Kick-off: remote control fishing bait boat

Tackle wholesalers who sell under their own labels want a boat that carries loose bait and one baited rig out to a chosen spot on a lake and drops them on command. Their customers are carp anglers fishing beyond casting range. Plan for 3,000 boats a year.

What it has to do:
- Carry 1.5 kg of loose bait, about 2 litres, and drop it in one go. Release the rig separately, against up to 3 N of line drag. Neither may drop if the supply fails.
- Make 50 m a minute laden in still water, at up to 400 m from the angler, for 1.5 hours on a charge.
- Turn on the spot beside a snag, and back out of weed.
- Come home and be picked up in 250 mm of water, and survive touching gravel.
- Keep battery and electrics dry in rain and chop with the full load aboard.
- Show its heading at night, and show the angler astern the battery's state and which release has fired.
- Stop everything with one switch on the boat.

Limits: 600 mm long, 420 mm wide and 250 mm high with the aerial off, to fit the wholesalers' carry bags; 6.5 kg ready to run without bait. Anglers snatch the laden boat up with one hand, so allow for twice its laden weight.

It must take:
- the 12 V 7 Ah sealed lead-acid battery the trade already stocks: 151 x 65 x 94 mm, 98 mm over the terminals, 2.2 kg, changed at the waterside without tools;
- its automatic charger: 14.4 V, 1.5 A, 5.5 x 2.1 mm plug;
- our 5.8 GHz receiver module, 44 x 49 x 13 mm, 5 V, with an SMA aerial, which pairs with the existing handset.

We are a maker of outdoor leisure goods with our own assembly hall, toolroom, presses and machining. Regular suppliers cover plastics and rubber moulding, thermoforming, castings, extrusions, sheet metal, springs, wire, textiles, foam, circuit boards and finishing.

---

**What the load does to the boat**

I plan on 5.5 kg ready to run, so 7.0 kg laden, or 69 N. A snatch at twice that is about 140 N upward. If the hand pulls a slack strap into a flat V at 30 degrees, each end carries 70 / sin 30 = 140 N. That sizes the carrying gear. The bait sizes the hopper: 125 x 140 x 125 mm gives 2.2 litres.

**Two hulls, so the hopper can open downward**

A flat single hull at the full 600 x 420 mm would draw only about 40 mm (7 litres over some 0.18 m2). Its bait door would then be the lowest thing on the boat and would take every grounding. I choose a catamaran 540 mm long and 380 mm wide, with a tunnel 145 mm wide between the hulls. The door's hinge lies 61 mm above the keels.

A tipping tray on deck is the other way to drop bait. It must turn 15 N about an edge some 70 mm away, 1 N m, and it heels the boat as it tips. A bottom door needs no motor, because the bait opens it. The price is a wet well: laden, the water stands above the hopper's floor, so the lower bait gets soaked.

The battery is the heaviest piece. It lies fore and aft with its middle 368 mm from the stern, where it trims the empty boat level with the water about 85 mm above the keels. Ahead of the hopper the tunnel's roof drops from 66 to 47 mm, which adds buoyancy under the battery.

**Turning without a rudder**

A rudder turns the boat only while a screw drives it ahead, so it needs room that a snag doesn't leave. Two screws 230 mm apart can turn it where it lies. At an estimated 4 N each, one ahead and one astern, they give 4 x 0.23 = 0.9 N m. Their blades have a symmetrical elliptic section, so they also pull astern.

Each 38 mm propeller has 25 mm pitch and turns at 5,500 rpm, an advance of 137 m a minute without slip. At 50 m a minute the slip is 64%; thrust against drag decides the speed. It asks an estimated 0.021 N m against the motor's rated 0.022. That margin is thin. A gear stage and a larger, slower screw would ease it, but would put another set of bearings in each hull. I stay with direct drive and let the controller cut a stalled motor. It won't catch a slight overload, so a measured torque above the rating means a finer pitch before release.

At 0.016 N m per ampere each motor draws 1.3 A. With lamps and radio the boat takes 2.8 A, or 34 W.

The 4 mm stainless shaft runs in two sintered bronze bushes in a greased brass tube, with a lip seal at each end. Nylon washers take thrust both ways. An Oldham coupling takes up misalignment between shaft and motor. The shafts slope 14 degrees down aft, so that they pass over the hulls' raised heels and still leave the blade tips 17 mm under water when empty.

Ahead of each propeller the water enters through slots of about 1,500 mm2 in the weed guard, more than the propeller's own disc of 1,130 mm2.

**Holding 1.5 kg with the power off**

An electromagnet would drop the bait when the supply fails, and would draw current all the way out. I use a permanent holding magnet of 80 N whose coil cancels the field for a moment. The bait's centre is 78 mm from the hinge and the magnet 172 mm, so it holds 15 x 78 / 172 = 6.8 N. The steel keeper floats on rubber grommets so that it lies flat on the magnet. ABS barely sinks, so a foam pad starts the door when the hopper is nearly empty.

The open door hangs free and has no stop at 90 degrees. The lake bed can push it aft towards shut, or fold it forward under the battery bay to 164 degrees.

The rig hangs on its own 2.5 mm stainless pin, which a spring holds down and a sealed solenoid lifts 6 mm. With friction of 0.2 at line and guide, 3 N of drag costs 2 x 0.2 x 3 = 1.2 N while the guide holds the pin above and below the line, and the compressed spring 0.8 N. The solenoid gives 2.5 N.

**One joint round the rim, one round the well**

Hull and deck are ABS mouldings. Thermoforming would suit the outlines, but not the seal grooves, blind bosses and battery cradle inside them; 3,000 sets a year carry the injection moulds. Walls are mostly 3 mm with 1.5 degrees of draft.

A deck tongue squeezes a 3 mm silicone cord by 0.7 mm in a groove of the hull. The 20 rim screws stand outside that seal, and four more stand on the wet side of a second seal round the well. The magnet's leads enter the hull at the top of a standpipe, 115 mm above the keels. The solenoid's leads pass a rubber plug in the transom.

**Lifting and opening by hand**

Coated polyester webbing is sewn round a 6 mm stainless bar at each end. With 140 N spread over 32 mm between cheeks 38 mm apart at their middles, the bar bends with 770 N mm, or 36 MPa. Each glass-filled nylon bracket tips about its toe and loads its two M4 screws with about 70 N each.

The battery lid hooks under the hatch at its aft edge. A quarter turn of the catch runs a steel arm up two ramps and squeezes the 4 mm foam gasket by 1.3 mm. The battery stands in a ribbed cradle under a hook-and-loop strap. It is lifted over the low aft wall, drawn aft and taken out through the hatch.

On charge the battery can give off gas, which can explode in a closed hull. A charge socket on the deck would let the boat be charged with its lid on, so I set the socket under the lid, on a tab in the hatch's aft starboard corner. The closed lid leaves about 5 mm over it. Even an angled plug stands an estimated 10 mm high, so the lid can't close over one. The socket needs no cap there.

**Making the smaller pieces**

Door, nozzles, guards and housings are moulded ABS. Propellers, catch knob and brackets are glass-filled nylon for stiffness. The hinge blocks and lift tab are acetal, which slides well. Shafts, tubes, strap bars and the rig pin are turned; motor mounts, keeper and catch arm are laser cut. Motors, magnet, solenoid, couplings, bushes, shaft seals, switch and connectors are bought.

**Leads, assembly and repair**

Power leads are 1 mm2 behind a 10 A fuse. Plugs of unlike duty differ in series or ways, so none fits where it would do damage, though like ones, such as the two release coils', can be swapped. The hull's leads are short and lie in forks and behind a fence, clear of the drives. The deck's leads have one bight in the stern bay, and the aerial lead has its own, so the deck can lie upside down astern of the hull while its plugs are put on.

Tubes go in first, then shafts, motors, releases, door and boards. The deck is wired and screwed down, guards and nozzles follow, and the strap and aerial go on last. Reaching the main board means taking out the deck's 24 screws and two in the lid of the board's box.

**Check against the brief**

The model doesn't yet include two changes called for below: it lacks the sensors at the door and the rig pin, and a flash code that tells the status lamps apart at 400 m.

- Bait: met for load and volume, 1.5 kg and 2.2 litres; whether sticky bait falls out in one go is to be tested. A hard drop with a full hopper can still shake the door open.
- Rig release at 3 N drag: to be tested. The solenoid's 2.5 N exceeds the 2.0 N worked out above, but once the pin's tip leaves the lower guide it is overhung and rubs harder. If that works out at over 0.5 N more, the solenoid must be stronger.
- Nothing drops on supply failure: met; magnet and spring hold unpowered, the magnet with 80 N against 6.8 N.
- 50 m a minute and 400 m reach: to be tested.
- 1.5 hours: to be tested. It takes 2.8 x 1.5 = 4.2 Ah, and at that current a new 7 Ah lead-acid battery gives only an estimated 4.9 Ah, so an old or cold one may fall short. The buyer must be asked whether those count; if so, the motors must draw less.
- Turning on the spot and backing out of weed: to be tested.
- 250 mm of water: met at about 212 mm, set by the hanging door. In less, the door touches first and folds.
- Touching gravel: to be tested.
- Dry inside: to be tested. Laden, the boat sits stern-down with only an estimated 16 mm from the water to the joint at the transom, or 5 mm if the bait itself gives no lift. Chop will cover it, so the cord's squeeze between stern screws up to 120 mm apart must be worked out.
- Lamps: fitted; whether they are bright enough at 400 m is to be tested. Two white lamps face forward and two blue aft; three small stern lamps show the battery and two the releases. These five stand 15.5 mm apart; at 400 m the eye parts only lamps some 120 mm apart, and five so spaced would span 480 mm, more than the boat's width, so they must flash in code. The releases' two show the command given, since nothing senses the door or the pin. That misses the brief: before release, a sensor at each must tell the controller that door or pin has moved on command, and the controller must then keep the lamp lit, because the pin drops back after its pulse. Still to be worked out, with a trial, is which sensors read both movements beside the fields of the holding magnet and the solenoid, and how their leads reach the board dry.
- One switch: met; the toggle cuts the whole supply.
- Size: met, 540 x 380 x 220 mm within 600 x 420 x 250.
- Mass: planned at 5.5 kg against 6.5; not shown until the pieces are added up and a boat weighed.
- One-handed snatch: met for bar and screws, with 36 MPa against a yield of about 200, and 70 N against some 1,800 N a screw; brackets, seams and deck are to be worked out and tested.
- Battery change without tools: met with the stick-on handle to lift it by; the trade's spares have none, so the buyer must be asked to sell one with each.
- Charger: met by a 5.5 x 2.1 mm socket. The lid must be off while charging, because gas in a closed hull can explode, and a plug in the charge socket keeps the lid from closing.
- Receiver and aerial: met; the module's 44 x 49 x 13 mm fit the starboard shelf, and the aerial stands outside on the starboard quarter.
- 3,000 a year: moulded shells suit it; assembly time and cost are still to be worked out.

design.py (build123d, millimetres) builds the pieces and their assembly, and ends with product, the parts list, where each made piece names the folder of its shop programs. Its other words: bodies: what moves as one, the first standing still; joins: how the copies of a body hold; joints: a tree, each at 0 in the pose drawn; after: joints that move first; holds_by: the pair that keeps a setting, or hand, or load; lifted: off the floor for this move; stops: copies that meet at the end of a range; springs: their two ends; cables: drawn only; order: each copy with the way it comes from, and how far; show: about six seconds of the product at work; bends: pressed aside as the other moves; in_place: wound, tied or threaded where it sits; carries: the load of its use; yearly: how many are made in a year; spec: the ratings, loads, sizes and flows of such a product; drives: what moves each axis; tools: tool points with their payload; balances: it walks, flies, swims or balances. Part 1 of 4:

FILE: design.py
"""Bait boat: a twin-screw ABS catamaran with one hopper and a rig release.

x to starboard, y forward from the aft face of the rim, z up from the keels.
"""
import math
from functools import cache

from build123d import *


# Rim
BEAM = 380
BOW_Y = 538
NOSE_R, FLANK_R = 140, 650  # plan of the bow
RIM_CORNER, RIM_EDGE = 12, 2.5
SKIRT_Z, RIM_Z = 116, 133
WALL = 3
COVE, SMALL_COVE, RIB_COVE = WALL / 2, 1, 0.8  # in the inside corners of the shells, of thinner walls and at the roots of ribs
DRAFT = 1.5
PIN_DRAFT = 0.55  # on core pins and seats
SLOPE = math.tan(math.radians(DRAFT))

# Joint between hull and deck: a tongue on a silicone cord in a groove
FLANGE_Z = 122
FLANGE_INSET = 3.4
SEAL_INSET, SEAL_CORNER = 15.7, 7
SEAL_W, SEAL_H, SEAL_SQUEEZE = 2.8, 3, 0.7
GROOVE_W, GROOVE_H, GROOVE_RIB, TONGUE_W = 3.8, 5, 1.6, 2.4
TONGUE_Z = FLANGE_Z + SEAL_H - SEAL_SQUEEZE
SCREW_INSET = 8.5
STERN_SCREWS_X, SIDE_SCREWS_Y = (60, 150), (32, 105, 178)
FLANK_SCREWS, NOSE_SCREWS = (7, 14, 21), (42, 74)  # degrees round the arcs of the plan
BOSS_D, PILOT_D, CLEAR_D = 6.2, 2.3, 3.3  # for 2.9 tapping screws

# Deck
DECK_FOOT, DECK_LEAN, DECK_CORNER, DECK_EDGE, DECK_COVE = 15, 26, 8, 2, 2
OVER_DECK = 211  # a level clear of the deck
PANEL_FOOT, PANEL_RAKE = 14, 8
PANEL_SEAMS = ((74, 181), (131, 174))  # x, upper end
# y; crown z; inner valley x, z; ridge z; outer valley x, z; shoulder's edge x
DECK_ROWS = [
    (-10, 193, 77, 184, 189, 128, 178, 157),
    (65, 195, 77, 186, 191, 128, 179, 156),
    (140, 196, 73, 188, 193, 124, 181, 154),
    (215, 196, 68, 189, 194, 119, 183, 152),
    (290, 196, 63, 190, 194, 111, 185, 143),
    (360, 196, 58, 190, 193, 98, 185, 126),
    (425, 195, 52, 189, 191, 84, 182, 103),
    (485, 183, 43, 177, 178, 68, 168, 84),
    (540, 156, 33, 151, 152, 52, 144, 70),
]

# Hull: z; inset at the side and at the bow
# Empty, the boat floats level with the water at z 84, 17 over the blades' tips; with 1.5 kg of wet bait the water stands at 106 on the transom and 80 at the bow.
HULL_ROWS = [(FLANGE_Z, 20, 23), (84, 24, 29), (52, 30, 37), (24, 33, 52), (-4, 35, 86)]
HULL_CORNER = 12
TRANSOM_Y, TRANSOM_RAKE = 22, 3
TRANSOM_SEAM_X, TRANSOM_SEAM_Z = 22, 96
HEEL_Z, HEEL_Y, KEEL_Y = 46, 106, 165  # the flat round the propellers runs down to the keels
TUNNEL_HALF, TUNNEL_Z, TUNNEL_FLARE = 72.5, 66, 3
BAY_Z, BAY_START, BAY_Y = 47, 250, 300  # ahead of the hopper the tunnel's roof runs down to the battery bay, which floats the battery

# Hopper: half widths aft and forward, aft and forward end, corner radius
MOUTH, MOUTH_Z = (74.5, 65, 61, 211, 6), 188
WAIST = (61.5, 61.5, 72, 208, 10)  # middle of the seal between funnel and well
LUG_Z, LUG_T, LUG_INSET = FLANGE_Z + GROOVE_H, 4, 7.4  # the funnel's four screwed corners

# Battery hatch
LID = (64, 50, 228, 412, 10)
LID_GAP, LID_WALL = 0.6, 2.5
LEDGE_Z = 178
HATCH = (56, 42, 236, 404, 5)
DRAIN_X, DRAIN_W = 60, 3  # two slots drain the gap round the lid into the hopper
GASKET_T, GASKET_SQUEEZE, GASKET_OUT, GASKET_IN = 4, 1.3, 0.3, -5.5  # closed-cell foam
LID_Z = LEDGE_Z + GASKET_T - GASKET_SQUEEZE
DISH_Y, DISH_HALF_W, DISH_HALF_L, DISH_Z = 340, 42, 50, 184
DISH_TOP = 196
KNOB_D, KNOB_T, GRIP_L, GRIP_T, GRIP_H, STEM_D, STEM_SQUARE = 24, 2.5, 54, 4, 11, 12.2, 8.5  # catch
RAMP_H, RAMP_T, RAMP_FOOT, RAMP_ENTRY = 3.5, 2.4, -2, 20  # two ramps draw the lid down on its gasket
ARM_Z = LEDGE_Z - WALL - RAMP_H  # its upper face, under the ramps
ARM_L, ARM_W, ARM_T, ARM_HOLE = 110, 22, 3, STEM_SQUARE + 0.2
ARM_FLOAT = 0.2  # the square is longer than the arm is thick, so that the screw clamps its washer on the insert and the arm can't work it loose
GLAND_D, GLAND_DEPTH, LEAD_IN, LEAD_IN_L, LEAD_IN_R = 14.5, 3.2, 20, 1.2, 0.2  # seat of the O-ring 12 x 1.5, with a lead-in to ISO 3601-2
STEM_LEAD_IN = 0.3
INSERT_D, INSERT_L = 4, 6  # M3 heat-set insert
HOOK_XS, HOOK_REACH, HOOK_H = (10, 30), 3, 6  # the lid's aft edge hooks under the ledge
LID_PIVOT, LID_TILT = (0, LID[2] + 3, DISH_TOP), 12  # tilted so far, its hooks are free

# Strap
BRACKET_YS, BRACKET_Z = (46, 436), 196.5
BRACKET_W, BRACKET_L, BRACKET_T, CHEEK_T, CHEEK_L, GUSSET_T = 42, 28, 3.5, 4, 16, 2
BRACKET_SCREW_X, BRACKET_SCREW_Y, SINK_D = 8.5, -6.5, 9  # ISO 10642 M4
GATE_RELIEF_D, GATE_RELIEF_H = 8, 0.8  # a pocket under the bracket clears the vestige of the deck's gate
WEB_Y, WEB_H, WEB_T, WEB_FILLET = 1, 10, 3.5, 1  # the wall between the cheeks
BAR_D, BAR_L, BAR_RISE, BAR_Y, BAR_PLAY = 6, 41.5, 17, 3, 0.2
BAR_GROOVE_X, BAR_GROOVE_D, BAR_GROOVE_W, E_CLIP_T = 16.6, 5, 0.8, 0.7  # a DIN 6799 clip inside each cheek
STRAP_W, STRAP_T, STRAP_EYE_R, STRAP_TAIL, STRAP_PINCH = 32, 3, BAR_D / 2, 48, 30
STRAP_CREASES = ((-9, 1, 0.1), (0, 0.4, 0.15), (9, 1, 0.1))  # place, width and depth of two creases and the middle seam
STITCH_W, STITCH_L, THREAD_D = 26, 40, 0.5  # a box and cross through each tail
STRAP_SAGS = [(150, 166, 24), (218, 184, -28), (335, 301, 100)]  # centre y, z and radius (up is +) of the slack strap's bends, all on the centre line

# Fittings on the shoulders: x, y, top of the pad, its underside, its width, its hole
ANTENNA = (139, 30, 179.5, 179.5 - WALL, 14, 6.5)
BLANK = (139, 50, 181, 171.5, 13, 6)
SWITCH = (136, 82, 184, 184 - WALL, 22, 12.2)
CHARGER = (46, 246, LEDGE_Z + 1.5, LEDGE_Z - WALL, 16, 8.2)  # on a tab in the battery hatch, where its plug keeps the lid from closing
VENT = (0, 467, 190, 182, 14, 8.2)  # on the foredeck
BOSSES = (BLANK, VENT)  # the antenna's and the switch's pads are hollow, and one wall thick
PADS = (ANTENNA, SWITCH, CHARGER, *BOSSES)
SWITCH_PAD_L = 35  # its pocket keeps the switch from turning
PLATE_W, PLATE_L, PLATE_T = 24, 38, 2
JACK_D, JACK_H, JACK_GROOVE_D, JACK_GROOVE = 10, 5.5, 8.8, (2, 3.6)
BLANK_D, BLANK_H, BLANK_STEM, DIMPLE_D = 12, 9, BLANK[2] - BLANK[3], 4

# Lamps
STATUS_PITCH, STATUS_Z, STATUS_D = 15.5, 151, 5
STERN_LAMP_X, STERN_LAMP_Z, LAMP_D = 104, 170, 10
BEZEL_H = 2.5
HEADLAMP_X, HEADLAMP_Y, HEADLAMP_Z, HEADLAMP_BORE, LENS_D = 48, 514, 151, 14, 18

# Drives; lengths along the shaft count forward from the transom
SHAFT_X, SHAFT_Z, SHAFT_TILT = 115, 43.5, 14
DUCT_R, DUCT_WALL = 22.5, 2.5
RING_END, NOZZLE_L, NOZZLE_R, OUTLET_R = -5, 14, 26, 23.3
EAR_X, EAR_UP, EAR_T = 26.5, 6.5, 2.5
SHAFT_D, SHAFT_PLAY, SHAFT_START, SHAFT_L, SHAFT_THREAD = 4, 0.04, 5, 112, 9
PROP_D, PROP_PITCH, PROP_BLADES, PROP_START = 38, 25, 3, 11.8
BLADE_MIDDLE, BLADE_CHORD = 0.56 * PROP_D / 2, 15  # the radius at which the blade is widest, and its width there
BLADE_ROOT_T, BLADE_TIP_T, BLADE_EDGE = 2.4, 1.1, 0.4  # an elliptic section, which works ahead and astern
HUB_D, HUB_L, HUB_BORE, DRIVE_PIN_D, DRIVE_PIN_L = 10, 14, SHAFT_D + 0.05, 1.5, 8
WASHER_T, THRUST_T, END_FLOAT = 0.8, 1, 0.2
TUBE_START = PROP_START + HUB_L + THRUST_T + END_FLOAT
TUBE_D, TUBE_BORE, TUBE_L, SPIGOT_D, TUBE_HOLE = 14, 6, 80, 11, 11.2
TUBE_END = TUBE_START + TUBE_L
BUSH_D, BUSH_L, LIP_SEAL_L = 8, 8, 2  # ISO 2795 bush 4 x 8 x 8
BULKHEAD, SADDLE_Y = 74, 119
SPIGOT_L = TUBE_END - BULKHEAD
COUPLER_D, COUPLER_L, COUPLER_HUB_L, SET_SCREW_END = 15, 25, 9, 5  # Oldham coupling
FLAT_L, FLAT_DEPTH, FLAT_RUN_OUT = 6, 0.5, 2
COUPLER_START = TUBE_END + THRUST_T + END_FLOAT
MOTOR_FACE = COUPLER_START + COUPLER_L + 7.5
MOTOR_D, MOTOR_L, MOTOR_PITCH, MOTOR_BOSS_D, SPINDLE_D = 36, 57, 25, 13, 3.175  # 550 can
MOUNT_T, MOUNT_R, MOUNT_Z, MOUNT_W, MOUNT_END, MOUNT_TOP, MOUNT_CORNER = 1.5, 1.5, 36, 57, 204, 14, 4
MOUNT_SCREW_X, MOUNT_SCREWS_Y, MOUNT_HOLE_D = 23, (179, 197), 3.4
MOTOR_FLOAT = 0.2  # play of the motor's boss and screws in the mount
GUARD_W, GUARD_T, GUARD_Y, ARCH_R, ARCH_BLEND = 80, 3, 104, 27.2, 12
GUARD_SLOTS_X, GUARD_SLOT, GUARD_ROWS = [8.5 * k for k in range(-2, 3)], 6.7, ((28, 51), (53, 76))  # the cage ahead of the propeller
GUARD_SCREW_X, GUARD_SCREWS_Y = 31, (42, 94)

# Hopper door
HINGE_Y, HINGE_Z = 218, TUNNEL_Z - 5
ROD_D, ROD_L, ROD_CHAMFER, ROD_PLAY = 4, 2 * TUNNEL_HALF - 1, 0.4, 0.2  # shut in between the tunnel's walls
DOOR_OPEN, DOOR_FOLD = 90, 164  # it hangs plumb and free; the ground folds it forward, until it lies under the battery bay, above the keels
DOOR_T, DOOR_HALF, DOOR_AFT, DOOR_RIB = 2.5, 67.5, 64, 7.25
KNUCKLE_R, KNUCKLE_X, KNUCKLE_L = 4.3, 44, 12
BLOCK_X, BLOCK_W, BLOCK_T, BLOCK_SCREWS_Y = 57.5, 14, 4, (227, 240)
MAGNET_Y, MAGNET_D, MAGNET_H = 46, 25, 29
KEEPER_W, KEEPER_L, KEEPER_T, KEEPER_PITCH, KEEPER_CORNER = 44, 25, 3, 34, 2
GROMMET_D, GROMMET_WAIST, GROMMET_T, TRAY_T = 8, 5.5, 1.5, 2  # the keeper floats on two grommets, so that it lies flat on the magnet
EYELET_D, EYELET_T, EYELET_L = 4, 0.5, 2 * GROMMET_T + TRAY_T
KEEPER_Z = HINGE_Z + GROMMET_T
MAGNET_TOP = KEEPER_Z + KEEPER_T + MAGNET_H
STANDPIPE_X, STANDPIPE_D, STANDPIPE_Z = -13.5, 14, 118  # the magnet's leads and screw enter the hull above the laden waterline
KICK_W, KICK_L, KICK_T, KICK_Y, KICK_SINK = 12, 4, 4, 61.6, 0.3  # foam that pushes the released door off its magnet

# Rig release
RIG_Y, RIG_W, RIG_L, RIG_Z, RIG_EAR_X = 13, 24, 17, 91, 17
GUIDE_Z, GUIDE_D, GUIDE_TIP_D, SLOT_Z, SLOT_H = 69, 12.5, 10, 72, 3.5
RIG_WALL, RIG_LEAN, FIN_L = 1.6, 0.012, 14  # two fins of the hull reach into the housing
SHUT_OFF = 5  # lean of the edges along which a mould's halves shut on each other
RIG_STROKE, RIG_SEAT_Z = 6, 77.5
LIFT_W, LIFT_T, LIFT_Y, LIFT_Z, LIFT_SPAN, LIFT_REACH = 5, 2, 6.6, 82.7, 24, 10.2  # the finger tab that lifts the pin
COLLAR_Z = RIG_SEAT_Z + LIFT_T
PIN_D, PIN_TIP_Z, COLLAR_D, COLLAR_T, PIN_NECK_D, PIN_NECK_L, PIN_STUD_L = 2.5, 70, 7, 1.5, 5, 5, 5
SOLENOID_D, SOLENOID_Z = 13, 93
SPRING_OD, SPRING_WIRE, SPRING_COILS, SPRING_FREE = 5.9, 0.35, 9, 15
LEAD_HOLE_D, LEAD_HOLE_Z, LEAD_PITCH = 10, 111, 2.6  # the hole passes a two-way XH plug

# Battery and electrics
BATTERY_W, BATTERY_L, BATTERY_H, BATTERY_Y = 65, 151, 94, 368  # its place sets the boat's trim
PAD_W, PAD_L, PAD_T, PAD_CORNER, PAD_SQUEEZE, PAD_YS = 60, 16, 5, 3, 1.4, (BATTERY_Y - 52, BATTERY_Y + 52)
FLOOR_Z, BAY_FLOOR = TUNNEL_Z + WALL, BAY_Z + WALL
BATTERY_Z = BAY_FLOOR + PAD_T - PAD_SQUEEZE
CRADLE_PLAY, CRADLE_T, CRADLE_Z, CRADLE_SILL = 0.7, 2.7, 92, 74  # the battery stands 38 deep between three walls, and comes in over the sill of the aft one
CRADLE_RIBS_X, CRADLE_RIBS_Y, CRADLE_RIB = (-14, 14), (BATTERY_Y - 35, BATTERY_Y + 45), 10
HANDLE_W, HANDLE_T = 16, 1
TIE_W, TIE_T, TIE_X, TIE_Z, TIE_LAP = 25, 1.5, 45.5, 64, 60  # the hook-and-loop strap over the battery, and its two bosses
SHELF_Z, SHELF_YS = 83, (44, 84)  # bosses on the propeller tunnels
FUSE_X, PLUG_Y, PLUG_PITCH, FUSE_Y, FUSE_Z = -44, 249, 25, 272, 94  # in the open under the hatch, aft of the battery
FORK_X, FORK_Y = 30, 218  # hold the leads that cross the tunnel's roof
CHANNEL_X, CHANNEL_Y = -73.5, 190  # a fence that keeps leads against the well, away from the port drive
CLIP_Z, CLIP_BORE, CLIP_REACH, CLIP_T = 178, 8, 10, 2  # P-clips under the deck
STERN_CLIP, SIDE_CLIPS = (45, 44), ((97, 170), (81, 390))
BOX_W, BOX_L, BOX_H, BOX_WALL, BOX_Y = 72, 98, 44, 2, 86
SIDE_NOTCH_Y, SIDE_NOTCH_W, FORE_NOTCH_X, FORE_NOTCH_W, NOTCH_DEPTH = -29, 26, 23, 14, 13  # the leads are laid in from above
BOARD_W, BOARD_L, BOARD_T, BOARD_RISE = 64, 90, 1.6, 10.5
BOARD_HOLES = [(x, y) for x in (-27.5, 27.5) for y in (-40.5, 40.5)]
BOX_SCREW_Y = 53
# JST headers: series, ways, x, y on the main board. Leads of unlike duty differ in series or ways, so that none fits where it would do harm;
# for this the battery's, the charger's and the receiver's plug each have one way empty.
SOCKETS = {
    "switch": ("NV", 2, 25, -12.1), "battery": ("VH", 3, 25, 0), "starboard motor": ("VH", 2, 25, 11), "port motor": ("VH", 2, 25, 28),
    "magnet": ("XH", 2, 25, -31), "solenoid": ("XH", 2, 25, -22), "charge": ("XH", 3, 2, -37.5), "status": ("XH", 6, -26, -25),
    "stern lamps": ("XH", 4, -26, -6), "receiver": ("XH", 5, -26, 11.2), "headlamps": ("XH", 4, -26, 26),
}
PITCH, PIN_HOLE = {"NV": 5, "VH": 3.96, "XH": 2.5}, {"NV": 1.7, "VH": 1.7, "XH": 1}
STRIP_W, STRIP_H, STRIP_UP, STRIP_BACK, STRIP_SOCKET_Y = 78, 24, 5, 6.8, 11
LED_PITCH = 2.54


def tan(degrees):
    return math.tan(math.radians(degrees))


def sin(degrees):
    return math.sin(math.radians(degrees))


def cos(degrees):
    return math.cos(math.radians(degrees))


FLANK_TURN = math.degrees(math.acos((FLANK_R - BEAM / 2) / (FLANK_R - NOSE_R)))
FLANK_RUN = (FLANK_R - NOSE_R) * sin(FLANK_TURN)
SHAFT_WAY = Vector(0, cos(SHAFT_TILT), sin(SHAFT_TILT))
SHAFT_UP = Vector(0, -sin(SHAFT_TILT), cos(SHAFT_TILT))
BOTTOM = (Align.CENTER, Align.CENTER, Align.MIN)
TOP = (Align.CENTER, Align.CENTER, Align.MAX)
DOWNWARD = Plane((0, 0, 0), x_dir=(1, 0, 0), z_dir=(0, 0, -1))


def shaft_plane(along, x=0):
    """Square to a propeller shaft; its z points forward along the shaft, its y down."""
    return Plane(Vector(x, TRANSOM_Y, SHAFT_Z) + SHAFT_WAY * along, x_dir=(1, 0, 0), z_dir=SHAFT_WAY)


def panel_plane(x, z):
    """Upright, at a point of the stern panel; its z points aft, its y up."""
    return Plane((x, PANEL_FOOT + (z - RIM_Z) * tan(PANEL_RAKE), z), x_dir=(1, 0, 0), z_dir=(0, -1, 0))


def transom_y(z):
    return TRANSOM_Y + (FLANGE_Z - z) * tan(TRANSOM_RAKE)


def rim_screws():
    """Where the screws between hull and deck stand."""
    nose_y, half = BOW_Y - NOSE_R, BEAM / 2
    flank, nose = FLANK_R - SCREW_INSET, NOSE_R - SCREW_INSET
    starboard = [(x, SCREW_INSET) for x in STERN_SCREWS_X] + [(half - SCREW_INSET, y) for y in SIDE_SCREWS_Y]
    starboard += [(half - FLANK_R + flank * cos(a), nose_y - FLANK_RUN + flank * sin(a)) for a in FLANK_SCREWS]
    starboard += [(nose * cos(a), nose_y + nose * sin(a)) for a in NOSE_SCREWS]
    return [(side * x, y) for x, y in starboard for side in (-1, 1)]


RIM_SCREWS = rim_screws()
RIG_SCREWS = [(side * RIG_EAR_X, SCREW_INSET) for side in (-1, 1)]
GUARD_SCREWS = [(side * GUARD_SCREW_X, y) for side in (-1, 1) for y in GUARD_SCREWS_Y]
MOUNT_SCREWS = [(side * MOUNT_SCREW_X, y) for side in (-1, 1) for y in MOUNT_SCREWS_Y]
BLOCK_SCREWS = [(side * BLOCK_X, y) for side in (-1, 1) for y in BLOCK_SCREWS_Y]
WELL_SCREWS = [(side * (WAIST[0] - LUG_INSET), y) for side in (-1, 1) for y in (WAIST[2] + LUG_INSET, WAIST[3] - LUG_INSET)]
PLUG_SCREWS = [(FUSE_X, PLUG_Y + side * PLUG_PITCH / 2) for side in (-1, 1)]
TIE_SCREWS = [(side * TIE_X, BATTERY_Y) for side in (-1, 1)]
SHELF_SCREWS = [(side * SHAFT_X, y) for side in (-1, 1) for y in SHELF_YS]
STATUS_LAMPS = [panel_plane(STATUS_PITCH * k, STATUS_Z) for k in range(-2, 3)]
STERN_LAMPS = [panel_plane(side * STERN_LAMP_X, STERN_LAMP_Z) for side in (-1, 1)]
HEADLAMPS = [Plane((side * HEADLAMP_X, HEADLAMP_Y, HEADLAMP_Z), x_dir=(1, 0, 0), z_dir=(0, 1, 0)) for side in (-1, 1)]
CLIPS = [Location((side * STERN_CLIP[0], STERN_CLIP[1], CLIP_Z), (0, 0, 90 - 90 * side)) for side in (-1, 1)]
CLIPS += [Location((side * x, y, CLIP_Z), (0, 0, -90 * side)) for x, y in SIDE_CLIPS for side in (-1, 1)]
# the wet ends of the two lead holes; z points into the hull
LEAD_HOLES = [Plane((0, transom_y(LEAD_HOLE_Z), LEAD_HOLE_Z), x_dir=(1, 0, 0), z_dir=(0, cos(TRANSOM_RAKE), sin(TRANSOM_RAKE))),
              Plane((STANDPIPE_X, MAGNET_Y, STANDPIPE_Z - WALL), x_dir=(0, 1, 0), z_dir=(0, 0, 1))]
BRACKETS = [Location((0, BRACKET_YS[0], BRACKET_Z)), Location((0, BRACKET_YS[1], BRACKET_Z), (0, 0, 180))]
BRACKET_SCREWS = [place * Location((side * BRACKET_SCREW_X, BRACKET_SCREW_Y, 0)) for place in BRACKETS for side in (-1, 1)]


# Outlines and drafted bodies that the mouldings are built from

def plan(z, side, stern, bow, corner):
    """The rim's outline at height z, set in at the sides, the stern and the bow."""
    half, nose, flank = BEAM / 2 - side, NOSE_R - side, FLANK_R - side
    nose_y = BOW_Y - bow - nose
    on_flank = lambda a: (half - flank * (1 - cos(a)), nose_y - FLANK_RUN + flank * sin(a))
    points = [(half - corner, stern), (half - corner * (1 - cos(45)), stern + corner * (1 - cos(45))), (half, stern + corner),
              on_flank(0), on_flank(FLANK_TURN / 2), on_flank(FLANK_TURN)]
    s, p = ([Vector(way * x, y, z) for x, y in points] for way in (1, -1))
    line, arc = Edge.make_line, Edge.make_three_point_arc
    return Wire([line(p[0], s[0]), arc(*s[:3]), line(*s[2:4]), arc(*s[3:]), arc(s[5], (0, nose_y + nose, z), p[5]),
                 arc(*p[:2:-1]), line(p[3], p[2]), arc(*p[2::-1])])


def rim_line(z, inset):
    return plan(z, inset, inset, inset, RIM_CORNER - inset)


def seal_line(z, grow):
    """The hull seal's middle line, grown outward."""
    inset = SEAL_INSET - grow
    return plan(z, inset, inset, inset, SEAL_CORNER + grow)


def outline(shape, z, grow=0):
    """A trapezium with round corners: half widths aft and forward, aft and forward end, radius."""
    aft, fore, y0, y1, radius = shape
    corners = [(-aft - grow, y0 - grow, z), (aft + grow, y0 - grow, z), (fore + grow, y1 + grow, z), (-fore - grow, y1 + grow, z)]
    face = Face(Wire.make_polygon(corners))
    return face.fillet_2d(max(radius + grow, 0.3), face.vertices()).outer_wire()


def well_line(z, grow):
    return outline(WAIST, z, grow)


def toward_corner(x, y, way):
    """From one of the well's screws, diagonally outward."""
    return x + math.copysign(way, x), y + math.copysign(way, 2 * y - WAIST[2] - WAIST[3])


def ruled(*wires):
    return Solid.make_loft(wires, ruled=True)


def block(shape, z0, z1, grow=0, slope=SLOPE):
    """A trapezium that narrows from z0 to z1."""
    return ruled(outline(shape, z0, grow), outline(shape, z1, grow - slope * abs(z1 - z0)))


def oblong(width, length, radius, y=0):
    return (width / 2, width / 2, y - length / 2, y + length / 2, radius)


def band(line, inner, outer, z0, z1, slope=SLOPE):
    """A closed rib along line(z, grow) that thins from z0 to z1."""
    thin = slope * abs(z1 - z0)
    return ruled(line(z0, outer), line(z1, outer - thin)) - ruled(line(z0, inner), line(z1, inner + thin))


def post(x, y, z0, z1, d, slope=SLOPE):
    """A round boss or core pin of diameter d at its tip z1, thicker toward z0."""
    length = abs(z1 - z0)
    return Solid.make_cone(d / 2 + slope * length, d / 2, length, Plane((x, y, z0), z_dir=(0, 0, z1 - z0)))


def pilot(x, y, z0, z1, d=PILOT_D):
    """A screw's cored hole from z0 to z1, with a lead-in."""
    way = math.copysign(1, z1 - z0)
    return post(x, y, z0, z1, d - 0.1, 0.009) + post(x, y, z0, z0 + way * 0.6, d - 0.2, 0.9)


def rib(start, end, z0, z1, t, slope=SLOPE / 2):
    """A straight rib between two points, t thick at its edge z1."""
    a, b = Vector(*start), Vector(*end)
    along = (b - a).normalized()
    across = Vector(-along.Y, along.X)
    ring = lambda z, g: Wire.make_polygon([p + Vector(0, 0, z) for p in (a - along * g - across * (t / 2 + g), b + along * g - across * (t / 2 + g),
                                                                         b + along * g + across * (t / 2 + g), a - along * g + across * (t / 2 + g))])
    return ruled(ring(z0, slope * abs(z1 - z0)), ring(z1, 0))


def half_section(*points):
    """A sketch through (radius, z) corners, to revolve about z."""
    return Face(Wire.make_polygon([(r, 0, z) for r, z in points]))


def turned(*points, plane=Plane.XY):
    """A solid of revolution about the plane's z from (radius, z) corners."""
    return plane * Solid.revolve(half_section(*points), 360, Axis.Z)


def rod(plane, d, z0, z1):
    return Solid.make_cylinder(d / 2, z1 - z0, plane.offset(z0))


def side_view(points, width):
    """(y, z) corners, drawn out across the boat."""
    return Solid.extrude(Face(Wire.make_polygon([(-width / 2, y, z) for y, z in points])), (width, 0, 0))


def creases(body, inside=False, angle=45):
    """The edges at which a body's faces meet at that angle or more: its outside corners, or its inside ones."""
    first, found = {}, ShapeList()
    for face in body.faces():
        for edge in face.edges().filter_by(lambda e: e.length > 0.01):
            normal = face.normal_at(edge @ 0.5)
            other = first.setdefault(edge, normal)
            if other.get_angle(normal) > angle and (normal.cross(other).dot(edge % 0.5) < 0) == inside:
                found.append(edge)
    return found


def rooted(body, z, way=1, radius=RIB_COVE):
    """A rib or boss with a cove round its root; the flat wall that carries it lies at z, above it (way 1) or under it (-1)."""
    wall = Solid.make_box(2 * BOW_Y, 2 * BOW_Y, OVER_DECK, Plane((-BOW_Y, -BOW_Y, z if way > 0 else z - OVER_DECK)))
    joined = (wall + body).solid()
    return joined.fillet(radius, creases(joined, inside=True).filter_by_position(Axis.Z, z - 0.01, z + 0.01)) - wall


def seam(start, end, inward=(0, 1, 0)):
    """A fine V groove in a face that looks aft, or up."""
    vee = Wire.make_polygon([Vector(start) + (x, 0, 0) + Vector(inward) * depth for x, depth in ((-0.8, -0.3), (0.8, -0.3), (0, 0.3))])
    return Solid.extrude(Face(vee), Vector(end) - Vector(start))


# Deck

def deck_section(row, t):
    y, crown, inner_x, inner_z, ridge, outer_x, outer_z, edge = row
    edge -= t / 2
    at = lambda x, z: Vector(x, y, z - t)
    edges = [Edge.make_three_point_arc(at(-inner_x, inner_z), at(0, crown), at(inner_x, inner_z))]
    for s in (-1, 1):
        shoulder = [at(s * outer_x, outer_z), at(s * (edge - 10), outer_z), at(s * (edge - 4), outer_z - 2), at(s * (edge + 23), outer_z - 42)]
        edges += [Edge.make_three_point_arc(at(s * inner_x, inner_z), at(s * (0.57 * inner_x + 0.43 * outer_x), ridge), shoulder[0]),
                  Edge.make_bezier(*shoulder), Edge.make_line(shoulder[-1], at(s * (edge + 60), TUNNEL_Z + 10))]
    section = Face(Wire(edges + [Edge.make_line(at(-edge - 60, TUNNEL_Z + 10), at(edge + 60, TUNNEL_Z + 10))]))
    if not t:  # the bottoms of the valleys are rounded
        section = section.fillet_2d(WALL, section.vertices().filter_by_position(Axis.X, -outer_x - 1, outer_x + 1))
    return section.outer_wire()


@cache
def deck_top(t):
    """All that lies t or more under the crown, the two ridges and the shoulders."""
    return Solid.make_loft([deck_section(row, t) for row in DECK_ROWS])


def deck_sides(t):
    def level(z):
        side = DECK_FOOT + (z - RIM_Z) * tan(DECK_LEAN) + t / cos(DECK_LEAN)
        return plan(z, side, PANEL_FOOT + (z - RIM_Z) * tan(PANEL_RAKE) + t / cos(PANEL_RAKE), side, DECK_CORNER - t)
    return ruled(level(SKIRT_Z + 2 - t), level(OVER_DECK))


def funnel(grow):
    """The hopper from the well's seal up through the deck."""
    above = tuple(w + (m - w) * (OVER_DECK - LUG_Z) / (MOUTH_Z - LUG_Z) for w, m in zip(WAIST, MOUTH))
    return ruled(well_line(SKIRT_Z - 5, 0.7 * grow), well_line(LUG_Z, grow), outline(above, OVER_DECK, grow))


@cache
def deck_form(t):
    """The deck's raised part, t under its outer skin."""
    with BuildPart() as form:
        add(deck_sides(t))
        add(deck_top(t), mode=Mode.INTERSECT)
        if not t:
            on_top = lambda e: len([f for f in form.faces() if f.geom_type == GeomType.BSPLINE and f.normal_at().Z > 0.6 and any(e.is_same(k) for k in f.edges())]) == 1
            fillet([e for e in form.edges() if on_top(e)], DECK_EDGE)
        # the brackets' pads, and hollow pads for the antenna and the switch
        pads = [block(oblong(BRACKET_W, BRACKET_L, 4, y), BRACKET_Z - 14.5, BRACKET_Z - t, 1.4 - t) for y in BRACKET_YS]
        pads += [post(*ANTENNA[:2], ANTENNA[3] - 6, ANTENNA[2] - t, ANTENNA[4] - 1.4 * t),
                 Pos(SWITCH[0], 0, 0) * block(oblong(SWITCH[4], SWITCH_PAD_L, 4, SWITCH[1]), SWITCH[2] - t, SWITCH[3] - 10, -t, -SLOPE)]
        if t < WALL:
            add(pads)
        add(funnel(TONGUE_W * (t / WALL - 0.5)), mode=Mode.SUBTRACT)
        recess = (LID[0] + t / 6, LID[1] + t / 6, *LID[2:])  # its side walls are a little thicker, and take in the valleys
        add(block(recess, LEDGE_Z - t, OVER_DECK, LID_GAP + t, -SLOPE), mode=Mode.SUBTRACT)
        # coves round the lid's ledge, and under the deck at the stern panel, the bow, the funnel and the recess
        if not t:
            fillet(creases(form.part, inside=True).filter_by(lambda e: abs(e.bounding_box().max.Z - LEDGE_Z) < 0.01), SMALL_COVE)
        if t == WALL:
            fillet(creases(form.part, angle=30).filter_by_position(Axis.Z, RIM_Z, OVER_DECK), COVE)
            split(bisect_by=Plane.YZ, keep=Keep.BOTTOM)
            mirror(about=Plane.YZ)
            add(pads)
        add([rib((x, WAIST[3] - 5), (x, LID[2] + 7), OVER_DECK, LEDGE_Z - t, DRAIN_W + 2 * t, SLOPE) for x in (-DRAIN_X, DRAIN_X)], mode=Mode.SUBTRACT)
    return form.part


def bezel(plane, d):
    return turned((0, -1.5), (d / 2 + 3.1, -1.5), (d / 2 + 3, 0), (d / 2 + 1.1, BEZEL_H), (0, BEZEL_H), plane=plane)


def lamp_hole(plane, d):
    return plane * post(0, 0, BEZEL_H, -WALL - 1.2, d + 0.08, 0.01)


def headlamp_bore(lamp):
    return turned((0, -24), (HEADLAMP_BORE / 2 - 0.25, -24), (HEADLAMP_BORE / 2, 0), (0, 0), plane=lamp)


def catch_ramps():
    """Two ribs under the hatch's edges, flat where the arm rests; each runs out into the ledge before the arm's end reaches it."""
    ledge = LEDGE_Z - WALL + 0.2
    wedge = side_view([(-ARM_W / 2 - 0.2, ledge), (-ARM_W / 2, ARM_Z), (RAMP_FOOT, ARM_Z), (RAMP_ENTRY, ledge)], ARM_L / 2)
    edge = block(HATCH, ledge, ARM_Z, RAMP_T)
    return [Pos(0, DISH_Y, 0) * Rot(0, 0, turn) * Pos(ARM_L / 2, 0, 0) * wedge & edge for turn in (0, 180)]


def charge_tab():
    """What the hatch leaves standing in its aft starboard corner; its edges thin both ways from the mould's parting."""
    shape = oblong(CHARGER[4] + 10, CHARGER[4] + 10, 5, CHARGER[1] - 5)
    levels = ((ARM_Z - 1, -0.15), (LEDGE_Z - WALL / 2, 0), (LEDGE_Z + 3, -0.15))
    return Pos(CHARGER[0] + 5, 0, 0) * ruled(*[outline(shape, z, grow) for z, grow in levels])


def rim_seams():
    return [seam((side * x, -1, RIM_Z), (side * x, PANEL_FOOT - DECK_COVE, RIM_Z), (0, 0, -1)) for x, _ in PANEL_SEAMS for side in (-1, 1)]


@cache
def make_deck():
    under_rim = RIM_Z - WALL
    with BuildPart() as deck:
        add(ruled(rim_line(SKIRT_Z, 0), rim_line(RIM_Z, (RIM_Z - SKIRT_Z) * SLOPE)))
        fillet(deck.edges().group_by(Axis.Z)[-1], RIM_EDGE)
        add(funnel(-TONGUE_W / 2 + 0.5), mode=Mode.SUBTRACT)
        add(deck_form(0))
        rim_top = deck.faces().filter_by(Plane.XY).filter_by_position(Axis.Z, RIM_Z - 0.1, RIM_Z + 0.1).sort_by(SortBy.AREA)[-1]
        fillet(rim_top.inner_wires()[0].edges(), DECK_COVE)
        # headlamp pods
        for lamp in HEADLAMPS:
            add(turned((0, -22), (11.5, -22), (10, 0), (0, 0), plane=lamp))
        # pads for blanking cap and vent
        add([post(x, y, under - 5, top, d) for x, y, top, under, d, _ in BOSSES])
        # skirt, tongue and the room inside
        skirt = Solid.make_loft([rim_line(z, 2.5 + (z - SKIRT_Z) * SLOPE) for z in (SKIRT_Z, FLANGE_Z, under_rim)])
        skirt = (skirt - ruled(seal_line(under_rim, TONGUE_W / 2 + 0.15), seal_line(TONGUE_Z, TONGUE_W / 2))).solid()
        add(skirt.fillet(COVE, skirt.edges().group_by(Axis.Z)[-1]), mode=Mode.SUBTRACT)
        room = ruled(seal_line(TONGUE_Z, -TONGUE_W / 2), seal_line(OVER_DECK, -TONGUE_W / 2 - 1.8)) & deck_form(WALL)
        add(room.cut(*[post(x, y, top, under, d - 1) for x, y, top, under, d, _ in BOSSES]), mode=Mode.SUBTRACT)
        # blind bosses for the hull's screws
        add([post(x, y, under_rim + 1, FLANGE_Z, BOSS_D) for x, y in RIM_SCREWS])
        add([pilot(x, y, FLANGE_Z, under_rim) for x, y in RIM_SCREWS], mode=Mode.SUBTRACT)
        # bosses for the cable clips
        add([post(p.position.X, p.position.Y, DISH_TOP, CLIP_Z, BOSS_D - 0.6) & deck_top(WALL / 2) for p in CLIPS])
        add([pilot(p.position.X, p.position.Y, CLIP_Z, CLIP_Z + 9.5) for p in CLIPS], mode=Mode.SUBTRACT)
        # lugs in the funnel's corners, on the wet side of its seal
        add([post(*toward_corner(x, y, 3), LUG_Z, LUG_Z + LUG_T, 17) & funnel(0) for x, y in WELL_SCREWS])
        add([post(x, y, LUG_Z + LUG_T, LUG_Z, CLEAR_D) for x, y in WELL_SCREWS], mode=Mode.SUBTRACT)
        # battery hatch with a lip against water, a tab for the charge socket, and two ramps for the catch
        add(block(HATCH, LEDGE_Z, LEDGE_Z + 1.5, 1.8))
        add(catch_ramps())
        add(ruled(outline(HATCH, ARM_Z - 0.2, 0.15), outline(HATCH, LEDGE_Z - WALL / 2), outline(HATCH, LEDGE_Z + 2, 0.1)).cut(charge_tab()), mode=Mode.SUBTRACT)
        # ribs that back the status board
        face_y = STATUS_LAMPS[2].origin.Y + STRIP_BACK - 0.3
        add([rib((x, PANEL_FOOT), (x, face_y), STATUS_Z + 29, STATUS_Z - 8, 1.3, 0.009) & deck_form(WALL / 2) for x in (-1.5 * STATUS_PITCH, 1.5 * STATUS_PITCH)])
        # holes for the fittings and the strap brackets
        add([post(x, y, top, under, hole, 0.01) for x, y, top, under, _, hole in PADS], mode=Mode.SUBTRACT)
        add([post(p.position.X, p.position.Y, BRACKET_Z, BRACKET_Z - WALL, 4.4) for p in BRACKET_SCREWS], mode=Mode.SUBTRACT)
        # lamp bezels
        for lamps, d in ((STATUS_LAMPS, STATUS_D), (STERN_LAMPS, LAMP_D)):
            add([bezel(lamp, d) for lamp in lamps])
            add([lamp_hole(lamp, d) for lamp in lamps], mode=Mode.SUBTRACT)
        add([headlamp_bore(lamp) for lamp in HEADLAMPS], mode=Mode.SUBTRACT)
        # seams down the stern panel, across the rim and down the skirt
        add(rim_seams(), mode=Mode.SUBTRACT)
        for x, top in [(side * x, top) for x, top in PANEL_SEAMS for side in (-1, 1)]:
            add(seam(panel_plane(x, RIM_Z + DECK_COVE).origin, panel_plane(x, top + 1).origin), mode=Mode.SUBTRACT)
            add(seam((x, 0, SKIRT_Z), (x, (RIM_Z - SKIRT_Z) * SLOPE, RIM_Z)), mode=Mode.SUBTRACT)
    return deck.part


# Hull

def hull_sides(t):
    def level(k):
        z, side, bow = HULL_ROWS[k]
        above, below = HULL_ROWS[max(k - 1, 0)], HULL_ROWS[min(k + 1, len(HULL_ROWS) - 1)]
        steep = lambda i: math.hypot(1, (below[i] - above[i]) / (below[0] - above[0]))
        return plan(z, side + t * steep(1), transom_y(z) + t, bow + t * steep(2), HULL_CORNER - t)
    return Solid.make_loft([level(k) for k in range(len(HULL_ROWS))])


def keel_line(t):
    """All that lies t or more over the hulls' bottoms."""
    at = lambda y, z: Vector(-BEAM / 2, y + t / 2, z + t)
    third = (KEEL_Y - HEEL_Y) / 3
    heel, keel = at(HEEL_Y, HEEL_Z), at(KEEL_Y, 0)
    run = Edge.make_bezier(heel, at(HEEL_Y + third / 2, HEEL_Z), at(KEEL_Y - 1.5 * third, 0), keel)
    rest = Wire.make_polygon([keel, at(BOW_Y, 0), at(BOW_Y, RIM_Z), at(0, RIM_Z), at(0, HEEL_Z), heel], close=False)
    return Solid.extrude(Face(Wire([run, *rest.edges()])), (BEAM, 0, 0))


def battery_bay(t):
    """All that lies t or more over the bay's bottom."""
    at = lambda y, z: Vector(-BEAM / 2, y + t / 4, z + t)
    start, flat, third = at(BAY_START, TUNNEL_Z + 1), at(BAY_Y, BAY_Z), (BAY_Y - BAY_START) / 3
    run = Edge.make_bezier(start, at(BAY_START + third, (TUNNEL_Z + BAY_Z) / 2), at(BAY_Y - third, BAY_Z), flat)
    rest = Wire.make_polygon([flat, at(BOW_Y + 1, BAY_Z), at(BOW_Y + 1, TUNNEL_Z + 1), start], close=False)
    return Solid.extrude(Face(Wire([run, *rest.edges()])), (BEAM, 0, 0))


def centre_tunnel(t):
    half, chine = TUNNEL_HALF + t, HEEL_Z - 3
    foot = half + (TUNNEL_Z + t - chine) * tan(5)
    with BuildPart() as tunnel:
        with BuildSketch(Plane.XZ):
            with BuildLine():
                FilletPolyline((-foot, chine), (-half, TUNNEL_Z + t), (half, TUNNEL_Z + t), (foot, chine), radius=2 + t)
                for s in (-1, 1):
                    TangentArc((s * foot, chine), (s * (foot + TUNNEL_FLARE), -8 + t), tangent=(s * sin(5), -cos(5)))
                Line((-foot - TUNNEL_FLARE, -8 + t), (foot + TUNNEL_FLARE, -8 + t))
            make_face()
        extrude(amount=-BOW_Y)
        add(battery_bay(t), mode=Mode.SUBTRACT)
    return tunnel.part


def propeller_tunnel(x, t):
    """An arch from the transom to the bulkhead that carries the shaft tube."""
    r, crown = DUCT_R + t, HEEL_Z + DUCT_R + 0.5 + t
    half, spring = (r + 0.1, HEEL_Z) if t else (r - 0.3, HEEL_Z + 4)  # inside the hull the arch runs right down into its cove
    with BuildPart() as arch:
        with BuildSketch(Plane.XZ):
            with BuildLine():
                ThreePointArc((x - half, spring), (x, crown), (x + half, spring))
                Polyline((x + half, spring), (x + r + 0.5, HEEL_Z - 6), (x - r - 0.5, HEEL_Z - 6), (x - half, spring))
            make_face()
        extrude(amount=-HEEL_Y)
        split(bisect_by=shaft_plane(BULKHEAD + t), keep=Keep.BOTTOM)
    return arch.part


@cache
def hull_form(t):
    """The hull up to its flange, t inside its outer skin."""
    with BuildPart() as form:
        add(hull_sides(t))
        add(keel_line(t), mode=Mode.INTERSECT)
        add(centre_tunnel(t), mode=Mode.SUBTRACT)
        add([propeller_tunnel(side * SHAFT_X, t) for side in (-1, 1)], mode=Mode.SUBTRACT)
        # hopper well
        well = GROOVE_W / 2 + GROOVE_RIB - WALL + t
        add(ruled(well_line(TUNNEL_Z - 1, well + (FLANGE_Z - TUNNEL_Z + 1) * SLOPE), well_line(FLANGE_Z - WALL + t, well + (WALL - t) * SLOPE)), mode=Mode.SUBTRACT)
        # coves in the corners between the walls, under the hull and inside it
        if not t:
            fillet(creases(form.part, inside=True, angle=30), COVE)
        if t == WALL:
            fillet(creases(form.part).filter_by_position(Axis.Z, 0, FLANGE_Z - 1), COVE)
        # the holding magnet's pocket with the standpipe for its leads
        add(post(0, MAGNET_Y, TUNNEL_Z - 1, MAGNET_TOP + t, MAGNET_D + 0.2 + 1.7 * t, SLOPE / 2), mode=Mode.SUBTRACT)
        add(post(STANDPIPE_X, MAGNET_Y, TUNNEL_Z - 1, STANDPIPE_Z - WALL + t, STANDPIPE_D + 1.7 * t, SLOPE / 2), mode=Mode.SUBTRACT)
        if t == WALL:
            fillet(creases(form.part).filter_by_position(Axis.Z, 0, FLOOR_Z + 1), SMALL_COVE)
    return form.part


def hull_fittings():
    """Bosses and ribs that stand in the hull."""
    parts = [post(x, y, TUNNEL_Z, FLOOR_Z + 10, BOSS_D + 0.6) for x, y in BLOCK_SCREWS]
    parts += [post(x, y, HEEL_Z + DUCT_R + 1, SHELF_Z, BOSS_D) for x, y in SHELF_SCREWS]
    parts += [rib((x - 16, y), (x + 16, y), HEEL_Z + 10, SHELF_Z, 1.6) for x, y in SHELF_SCREWS]
    parts += [post(0, MAGNET_Y, MAGNET_TOP, STANDPIPE_Z, 9.6)]
    parts += [post(x, y, BAY_Z, FUSE_Z, BOSS_D - 0.4, 0.01) for x, y in PLUG_SCREWS + [(FUSE_X, FUSE_Y)]]
    parts += [rib(PLUG_SCREWS[0], (FUSE_X, FUSE_Y), BAY_Z, FUSE_Z - 18, 1.5, 0.01), rib((FUSE_X, FUSE_Y), (FUSE_X, FUSE_Y + 24), BAY_Z, FUSE_Z, 1.5, 0.01)]
    parts += [rib((x, y), (x - 7, y), BAY_Z, FUSE_Z - 8, 1.5, 0.01) for x, y in PLUG_SCREWS + [(FUSE_X, FUSE_Y)]]
    parts += [rib((CHANNEL_X, CHANNEL_Y - 6), (CHANNEL_X, CHANNEL_Y + 6), TUNNEL_Z, FLOOR_Z + 18, 1.6)]
    parts += [rib((x - 4, y), (x + 4, y), TUNNEL_Z, FLOOR_Z + 11, 1.6) for x in (-FORK_X, FORK_X) for y in (FORK_Y - 2.05, FORK_Y + 2.05)]
    for centre in (-SHAFT_X, SHAFT_X):
        parts += [post(centre + x, y, HEEL_Z, HEEL_Z + 10.5, BOSS_D + 0.6) for x, y in GUARD_SCREWS]
        parts += [rib((centre - 9, SADDLE_Y), (centre + 9, SADDLE_Y), HEEL_Z - 16, SHAFT_Z + (SADDLE_Y - TRANSOM_Y) * tan(SHAFT_TILT) - 1, 2.2)]
        parts += [post(centre + x, y, 0, MOUNT_Z, BOSS_D - 0.3, 0.01) for x, y in MOUNT_SCREWS]
        parts += [rib((centre + x, MOUNT_SCREWS_Y[0]), (centre + x, MOUNT_SCREWS_Y[1]), 0, MOUNT_Z - 2, 1.6) for x in (-MOUNT_SCREW_X, MOUNT_SCREW_X)]
    return parts + cradle_ribs()


def battery_cradle():
    """Three high walls round the battery and a low one aft."""
    line = lambda z, grow: outline(oblong(BATTERY_W, BATTERY_L, 1, BATTERY_Y), z, grow)
    aft = BATTERY_Y - BATTERY_L / 2
    way_in = side_view([(aft - 5, CRADLE_SILL), (aft + 5, CRADLE_SILL), (aft + 30, CRADLE_Z + 1), (aft - 5, CRADLE_Z + 1)], BEAM)
    return band(line, CRADLE_PLAY, CRADLE_PLAY + CRADLE_T, BAY_Z, CRADLE_Z, tan(1)) - way_in


def cradle_ribs():
    """The ribs that back the cradle's walls, and the bosses for the battery's strap."""
    wall_x, wall_y = (size / 2 + CRADLE_PLAY + CRADLE_T / 2 + 0.5 for size in (BATTERY_W, BATTERY_L))
    parts = []
    for side, top in ((-1, CRADLE_SILL), (1, CRADLE_Z)):
        parts += [rib((side * wall_x, y), (side * (wall_x + CRADLE_RIB), y), BAY_Z, CRADLE_Z - 4, 1.2, tan(PIN_DRAFT)) for y in CRADLE_RIBS_Y]
        parts += [rib((x, BATTERY_Y + side * wall_y), (x, BATTERY_Y + side * (wall_y + CRADLE_RIB)), BAY_Z, top - 4, 1.2, tan(PIN_DRAFT)) for x in CRADLE_RIBS_X]
    for x, y in TIE_SCREWS:
        parts += [post(x, y, BAY_Z, TIE_Z, BOSS_D + 0.6), rib((x, y - TIE_W / 2), (x, y + TIE_W / 2), BAY_Z, TIE_Z, 1.6), rib((math.copysign(wall_x, x), y), (x, y), BAY_Z, TIE_Z, 1.6)]
    return parts


def hull_room():
    """The room inside the hull, round its cradle, bosses and ribs."""
    with BuildPart() as room:
        add(hull_form(WALL))
        add(battery_cradle(), mode=Mode.SUBTRACT)
        fillet(creases(room.part).filter_by_position(Axis.Z, BAY_Z, BAY_FLOOR + PAD_T), SMALL_COVE)
        add(hull_fittings(), mode=Mode.SUBTRACT)
    return room.part

@cache
def hull_moulding():
    flange_under, groove = FLANGE_Z - WALL, GROOVE_W / 2
    with BuildPart() as hull:
        add(hull_form(0))
        add(ruled(rim_line(flange_under, FLANGE_INSET + 0.1), rim_line(FLANGE_Z, FLANGE_INSET)))
        # a cove under the flange, broken where the rig release sits
        sharp = hull.part
        underside = hull.faces().filter_by(Plane.XY).filter_by_position(Axis.Z, flange_under - 0.1, flange_under + 0.1).sort_by(SortBy.AREA)
        fillet(max(underside, key=lambda face: face.bounding_box().size.X).inner_wires()[0].edges(), COVE)
        add(side_view([(RIG_Y, flange_under), (TRANSOM_Y + WALL, flange_under), (TRANSOM_Y + WALL, SKIRT_Z), (RIG_Y, SKIRT_Z)], RIG_W + 2) - sharp, mode=Mode.SUBTRACT)
        add(hull_room(), mode=Mode.SUBTRACT)
        add(block(WAIST, flange_under, FLANGE_Z, -groove - GROOVE_RIB), mode=Mode.SUBTRACT)
        # grooves for the two seals
        for line in (seal_line, well_line):
            add([band(line, groove, groove + GROOVE_RIB - 0.1, FLANGE_Z, FLANGE_Z + GROOVE_H), band(line, -groove - GROOVE_RIB + 0.1, -groove, FLANGE_Z, FLANGE_Z + GROOVE_H)])
        # cups round the screw heads
        add([post(x, y, flange_under, SKIRT_Z - (3 if abs(x) == STERN_SCREWS_X[0] else 0), 9.2) for x, y in RIM_SCREWS])
        add([post(x, y, SKIRT_Z - 3, flange_under, 6.2) for x, y in RIM_SCREWS], mode=Mode.SUBTRACT)
        add([post(x, y, flange_under, FLANGE_Z, CLEAR_D) for x, y in RIM_SCREWS], mode=Mode.SUBTRACT)
        # bosses for the rig release
        add([post(x, y, FLANGE_Z, RIM_Z - WALL - 0.6, BOSS_D) for x, y in RIG_SCREWS])
        add([rib((x, y), (x, SEAL_INSET - groove - GROOVE_RIB / 2), FLANGE_Z, LUG_Z - 0.5, 4) for x, y in RIG_SCREWS])
        # bosses in the well's corners, each on a web that fills the corner, with a rib to either wall
        for x, y in WELL_SCREWS:
            wall_x, wall_y = toward_corner(x, y, LUG_INSET + 1.2)
            add(post(*toward_corner(x, y, 3), FLANGE_Z, flange_under, 17) & block(WAIST, flange_under, FLANGE_Z, 2))
            add([post(x, y, FLANGE_Z, LUG_Z, BOSS_D), post(x, y, FLANGE_Z, LUG_Z - 15, BOSS_D - 0.4)])
            add(rib((x, y), toward_corner(x, y, 2.9), FLANGE_Z, LUG_Z - 0.5, 4.4))
            add([rib((x, y), wall, flange_under + 1, LUG_Z - 14, 2) for wall in ((wall_x, y), (x, wall_y))])
        # fins that take the line's pull off the release's screws
        fin = lambda x: Pos(x, RIG_Y, 0) * block(oblong(2.8, RIG_L - 2 * RIG_WALL - 0.3, 0.6), flange_under, flange_under - FIN_L, 0, RIG_LEAN)
        add([fin(side * (SOLENOID_D / 2 + 1.8)) for side in (-1, 1)])
        # blind screw holes, the tubes' saddles and the holes over the magnet
        holes = [pilot(x, y, TUNNEL_Z, FLOOR_Z + 7.5) for x, y in BLOCK_SCREWS] + [pilot(x, y, SHELF_Z, SHELF_Z - 11) for x, y in SHELF_SCREWS]
        holes += [pilot(x, y, FUSE_Z, FUSE_Z - 15) for x, y in PLUG_SCREWS + [(FUSE_X, FUSE_Y)]] + [pilot(x, y, LUG_Z, LUG_Z - 10.5) for x, y in WELL_SCREWS]
        holes += [pilot(x, y, flange_under, flange_under + 8.5) for x, y in RIG_SCREWS] + [pilot(x, y, TIE_Z, BAY_FLOOR + 1) for x, y in TIE_SCREWS]
        for centre in (-SHAFT_X, SHAFT_X):
            holes += [rod(shaft_plane(0, centre), TUBE_HOLE, BULKHEAD + WALL + 1, BULKHEAD + SPIGOT_L)]
            holes += [pilot(centre + x, y, HEEL_Z, HEEL_Z + 8) for x, y in GUARD_SCREWS]
            holes += [pilot(centre + x, y, MOUNT_Z, MOUNT_Z - 9.5) for x, y in MOUNT_SCREWS]
        holes += [post(0, MAGNET_Y, MAGNET_TOP, STANDPIPE_Z, 4.3, 0.01), LEAD_HOLES[1] * post(0, 0, 0, WALL, LEAD_HOLE_D, 0.01)]
        add(holes, mode=Mode.SUBTRACT)
        # seams on the transom, either side of the rig release
        add([seam(*[(x, transom_y(z), z) for z in (TRANSOM_SEAM_Z, flange_under - COVE - 0.2)]) for x in (-TRANSOM_SEAM_X, TRANSOM_SEAM_X)], mode=Mode.SUBTRACT)
    return hull.part


def make_hull():
    with BuildPart() as hull:
        add(hull_moulding())
        # holes for the shaft tubes, and for the solenoid's leads
        add([rod(shaft_plane(BULKHEAD, x), TUBE_HOLE, 0, WALL) for x in (-SHAFT_X, SHAFT_X)], mode=Mode.SUBTRACT)
        add(rod(LEAD_HOLES[0], LEAD_HOLE_D, -1, WALL + 1), mode=Mode.SUBTRACT)
    return hull.part


def seal_ring(line):
    with BuildPart() as seal:
        extrude(Face(line(0, SEAL_W / 2), [line(0, -SEAL_W / 2)]), SEAL_H, dir=(0, 0, 1))
        chamfer([e for level in (0, -1) for e in seal.edges().group_by(Axis.Z)[level]], 0.7)
    return seal.part


def make_hull_seal():
    return seal_ring(seal_line)


def make_well_seal():
    return seal_ring(well_line)


# Battery lid and its catch

def dish(t):
    floor, top = DISH_Z - t, OVER_DECK
    lean = tan(14)
    ellipse = lambda z: Wire([Edge.make_ellipse(DISH_HALF_L + t - (DISH_TOP - z) * lean, DISH_HALF_W + t - (DISH_TOP - z) * lean, Plane((0, DISH_Y, z), x_dir=(0, 1, 0)))])
    with BuildPart() as bowl:
        add(ruled(ellipse(floor), ellipse(top)))
        fillet(bowl.edges().sort_by(Axis.Z)[0], 4 + t)
    return bowl.part


@cache
def lid_form(t):
    with BuildPart() as form:
        add(block(LID, LID_Z, OVER_DECK, -t, SLOPE * 0.7))
        add(deck_top(t), mode=Mode.INTERSECT)
        add(dish(t), mode=Mode.SUBTRACT)
        if t == LID_WALL:
            fillet(creases(form.part).filter_by_position(Axis.Z, LID_Z + 1, OVER_DECK), LID_WALL / 2)
    return form.part


def hook_throat():
    """The room in the lid's ribs that takes the ledge; its floor slopes, so that the hooks draw the lid down as it is lowered."""
    edge, under = HATCH[2], LEDGE_Z - WALL
    floor = lambda y: (y, under + (y - edge) * (edge - LID_PIVOT[1]) / (LID_PIVOT[2] - under))
    return [floor(edge - HOOK_REACH), floor(edge + 0.7), (edge + 0.7, LID_Z - 0.3), (LID[2] + LID_WALL, LID_Z)]


def lid_rib(x, whole):
    """A rib with a hook at its aft end; a whole one runs on to the lid's front."""
    aft, fore, edge, low = LID[2] + 1, LID[3] - 1, HATCH[2], LEDGE_Z - WALL - HOOK_H
    hook = [(edge + 8, low), (edge + 1, low), (edge - HOOK_REACH, low + 2.5), *hook_throat(), (aft, LID_Z), (aft, OVER_DECK)]
    rest = [(fore, OVER_DECK), (fore, LID_Z), (HATCH[3] - 3, LID_Z), (HATCH[3] - 20, ARM_Z + 2), (edge + 20, ARM_Z + 2)] if whole else [(edge + 36, OVER_DECK)]
    blade = rib((x, aft - 1), (x, fore + 1), OVER_DECK, low - 1, 1.5, 0.009) & side_view(hook + rest, BEAM)
    return (blade & deck_top(LID_WALL / 2)) - dish(LID_WALL / 2)


def gland():
    """The O-ring's seat in the lid's hub; its mouth is wider than the ring, and leads it in over a rounded edge."""
    r, throat = GLAND_D / 2, -LEAD_IN_L
    section = half_section((0, -GLAND_DEPTH), (r, -GLAND_DEPTH), (r + (GLAND_DEPTH - LEAD_IN_L) * tan(PIN_DRAFT), throat), (r + LEAD_IN_L * tan(LEAD_IN), 0), (0, 0))
    section = section.fillet_2d(LEAD_IN_R, section.vertices().filter_by_position(Axis.Z, throat - 0.1, throat + 0.1))
    return Pos(0, DISH_Y, DISH_Z) * Solid.revolve(section, 360, Axis.Z)


@cache
def make_lid():
    under = DISH_Z - LID_WALL
    with BuildPart() as lid:
        add(lid_form(0))
        add(lid_form(LID_WALL), mode=Mode.SUBTRACT)
        # ribs with hooks, and the catch's hub with its ribs
        add([lid_rib(side * x, x == HOOK_XS[-1]) for x in HOOK_XS for side in (-1, 1)])
        fillet([edge for edge in creases(lid.part, inside=True, angle=35) if edge.bounding_box().max.Z > LID_Z + 0.3], RIB_COVE)
        add(rooted(post(0, DISH_Y, under, ARM_Z + 0.3, STEM_D + 6), under))
        add([rooted(rib((-x, DISH_Y - y), (x, DISH_Y + y), under + 1, ARM_Z + 1.5, 1.6), under, radius=RIB_COVE - 0.1) for x, y in ((HOOK_XS[-1] - 0.5, 0), (0, DISH_HALF_L - 8))])
        # two hollow posts that stop the arm at both ends of its quarter turn
        stop, beside = oblong(13, 13, 3), (ARM_W + 13) / 2 + 0.02
        hollow = rooted(block(stop, under, ARM_Z - ARM_T, SLOPE * (under - ARM_Z)) - block(stop, ARM_Z - ARM_T, under, -1.6), under)
        add([Pos(side * beside, DISH_Y - side * beside, 0) * hollow for side in (-1, 1)])
        add(post(0, DISH_Y, DISH_Z, ARM_Z, STEM_D + 0.2, 0.01), mode=Mode.SUBTRACT)
        add(gland(), mode=Mode.SUBTRACT)
    return lid.part


def make_lid_seal():
    with BuildPart() as seal:
        extrude(Face(outline(LID, 0, GASKET_OUT), [outline(LID, 0, GASKET_IN)]), GASKET_T, dir=(0, 0, 1))
    return seal.part


def make_catch_knob():
    stem_l, square_l = DISH_Z - ARM_Z - ARM_FLOAT, ARM_T + ARM_FLOAT
    with BuildPart() as knob:
        with BuildSketch():
            Circle(KNOB_D / 2)
        extrude(amount=KNOB_T, taper=DRAFT)
        with BuildSketch():
            RectangleRounded(GRIP_T, GRIP_L, 1.6)
        extrude(amount=GRIP_H, taper=DRAFT)
        fillet(knob.edges().group_by(Axis.Z)[-1], 1)
        # the stem, whose end leads through the O-ring
        shank = stem_l - STEM_LEAD_IN / tan(LEAD_IN)
        r = STEM_D / 2 - shank * tan(PIN_DRAFT)
        revolve(half_section((0, 0), (STEM_D / 2, 0), (r, -shank), (r - STEM_LEAD_IN, -stem_l), (0, -stem_l)), Axis.Z)
        with BuildSketch(DOWNWARD.offset(stem_l)):
            RectangleRounded(STEM_SQUARE, STEM_SQUARE, 1)
        extrude(amount=square_l)
        # the insert's seat, and a core on up the stem
        with Locations(DOWNWARD.offset(stem_l + square_l)):
            Hole(INSERT_D / 2, INSERT_L + 1)
        add(post(0, 0, -stem_l, 0, INSERT_D - 0.6, 0.01), mode=Mode.SUBTRACT)
    return knob.part
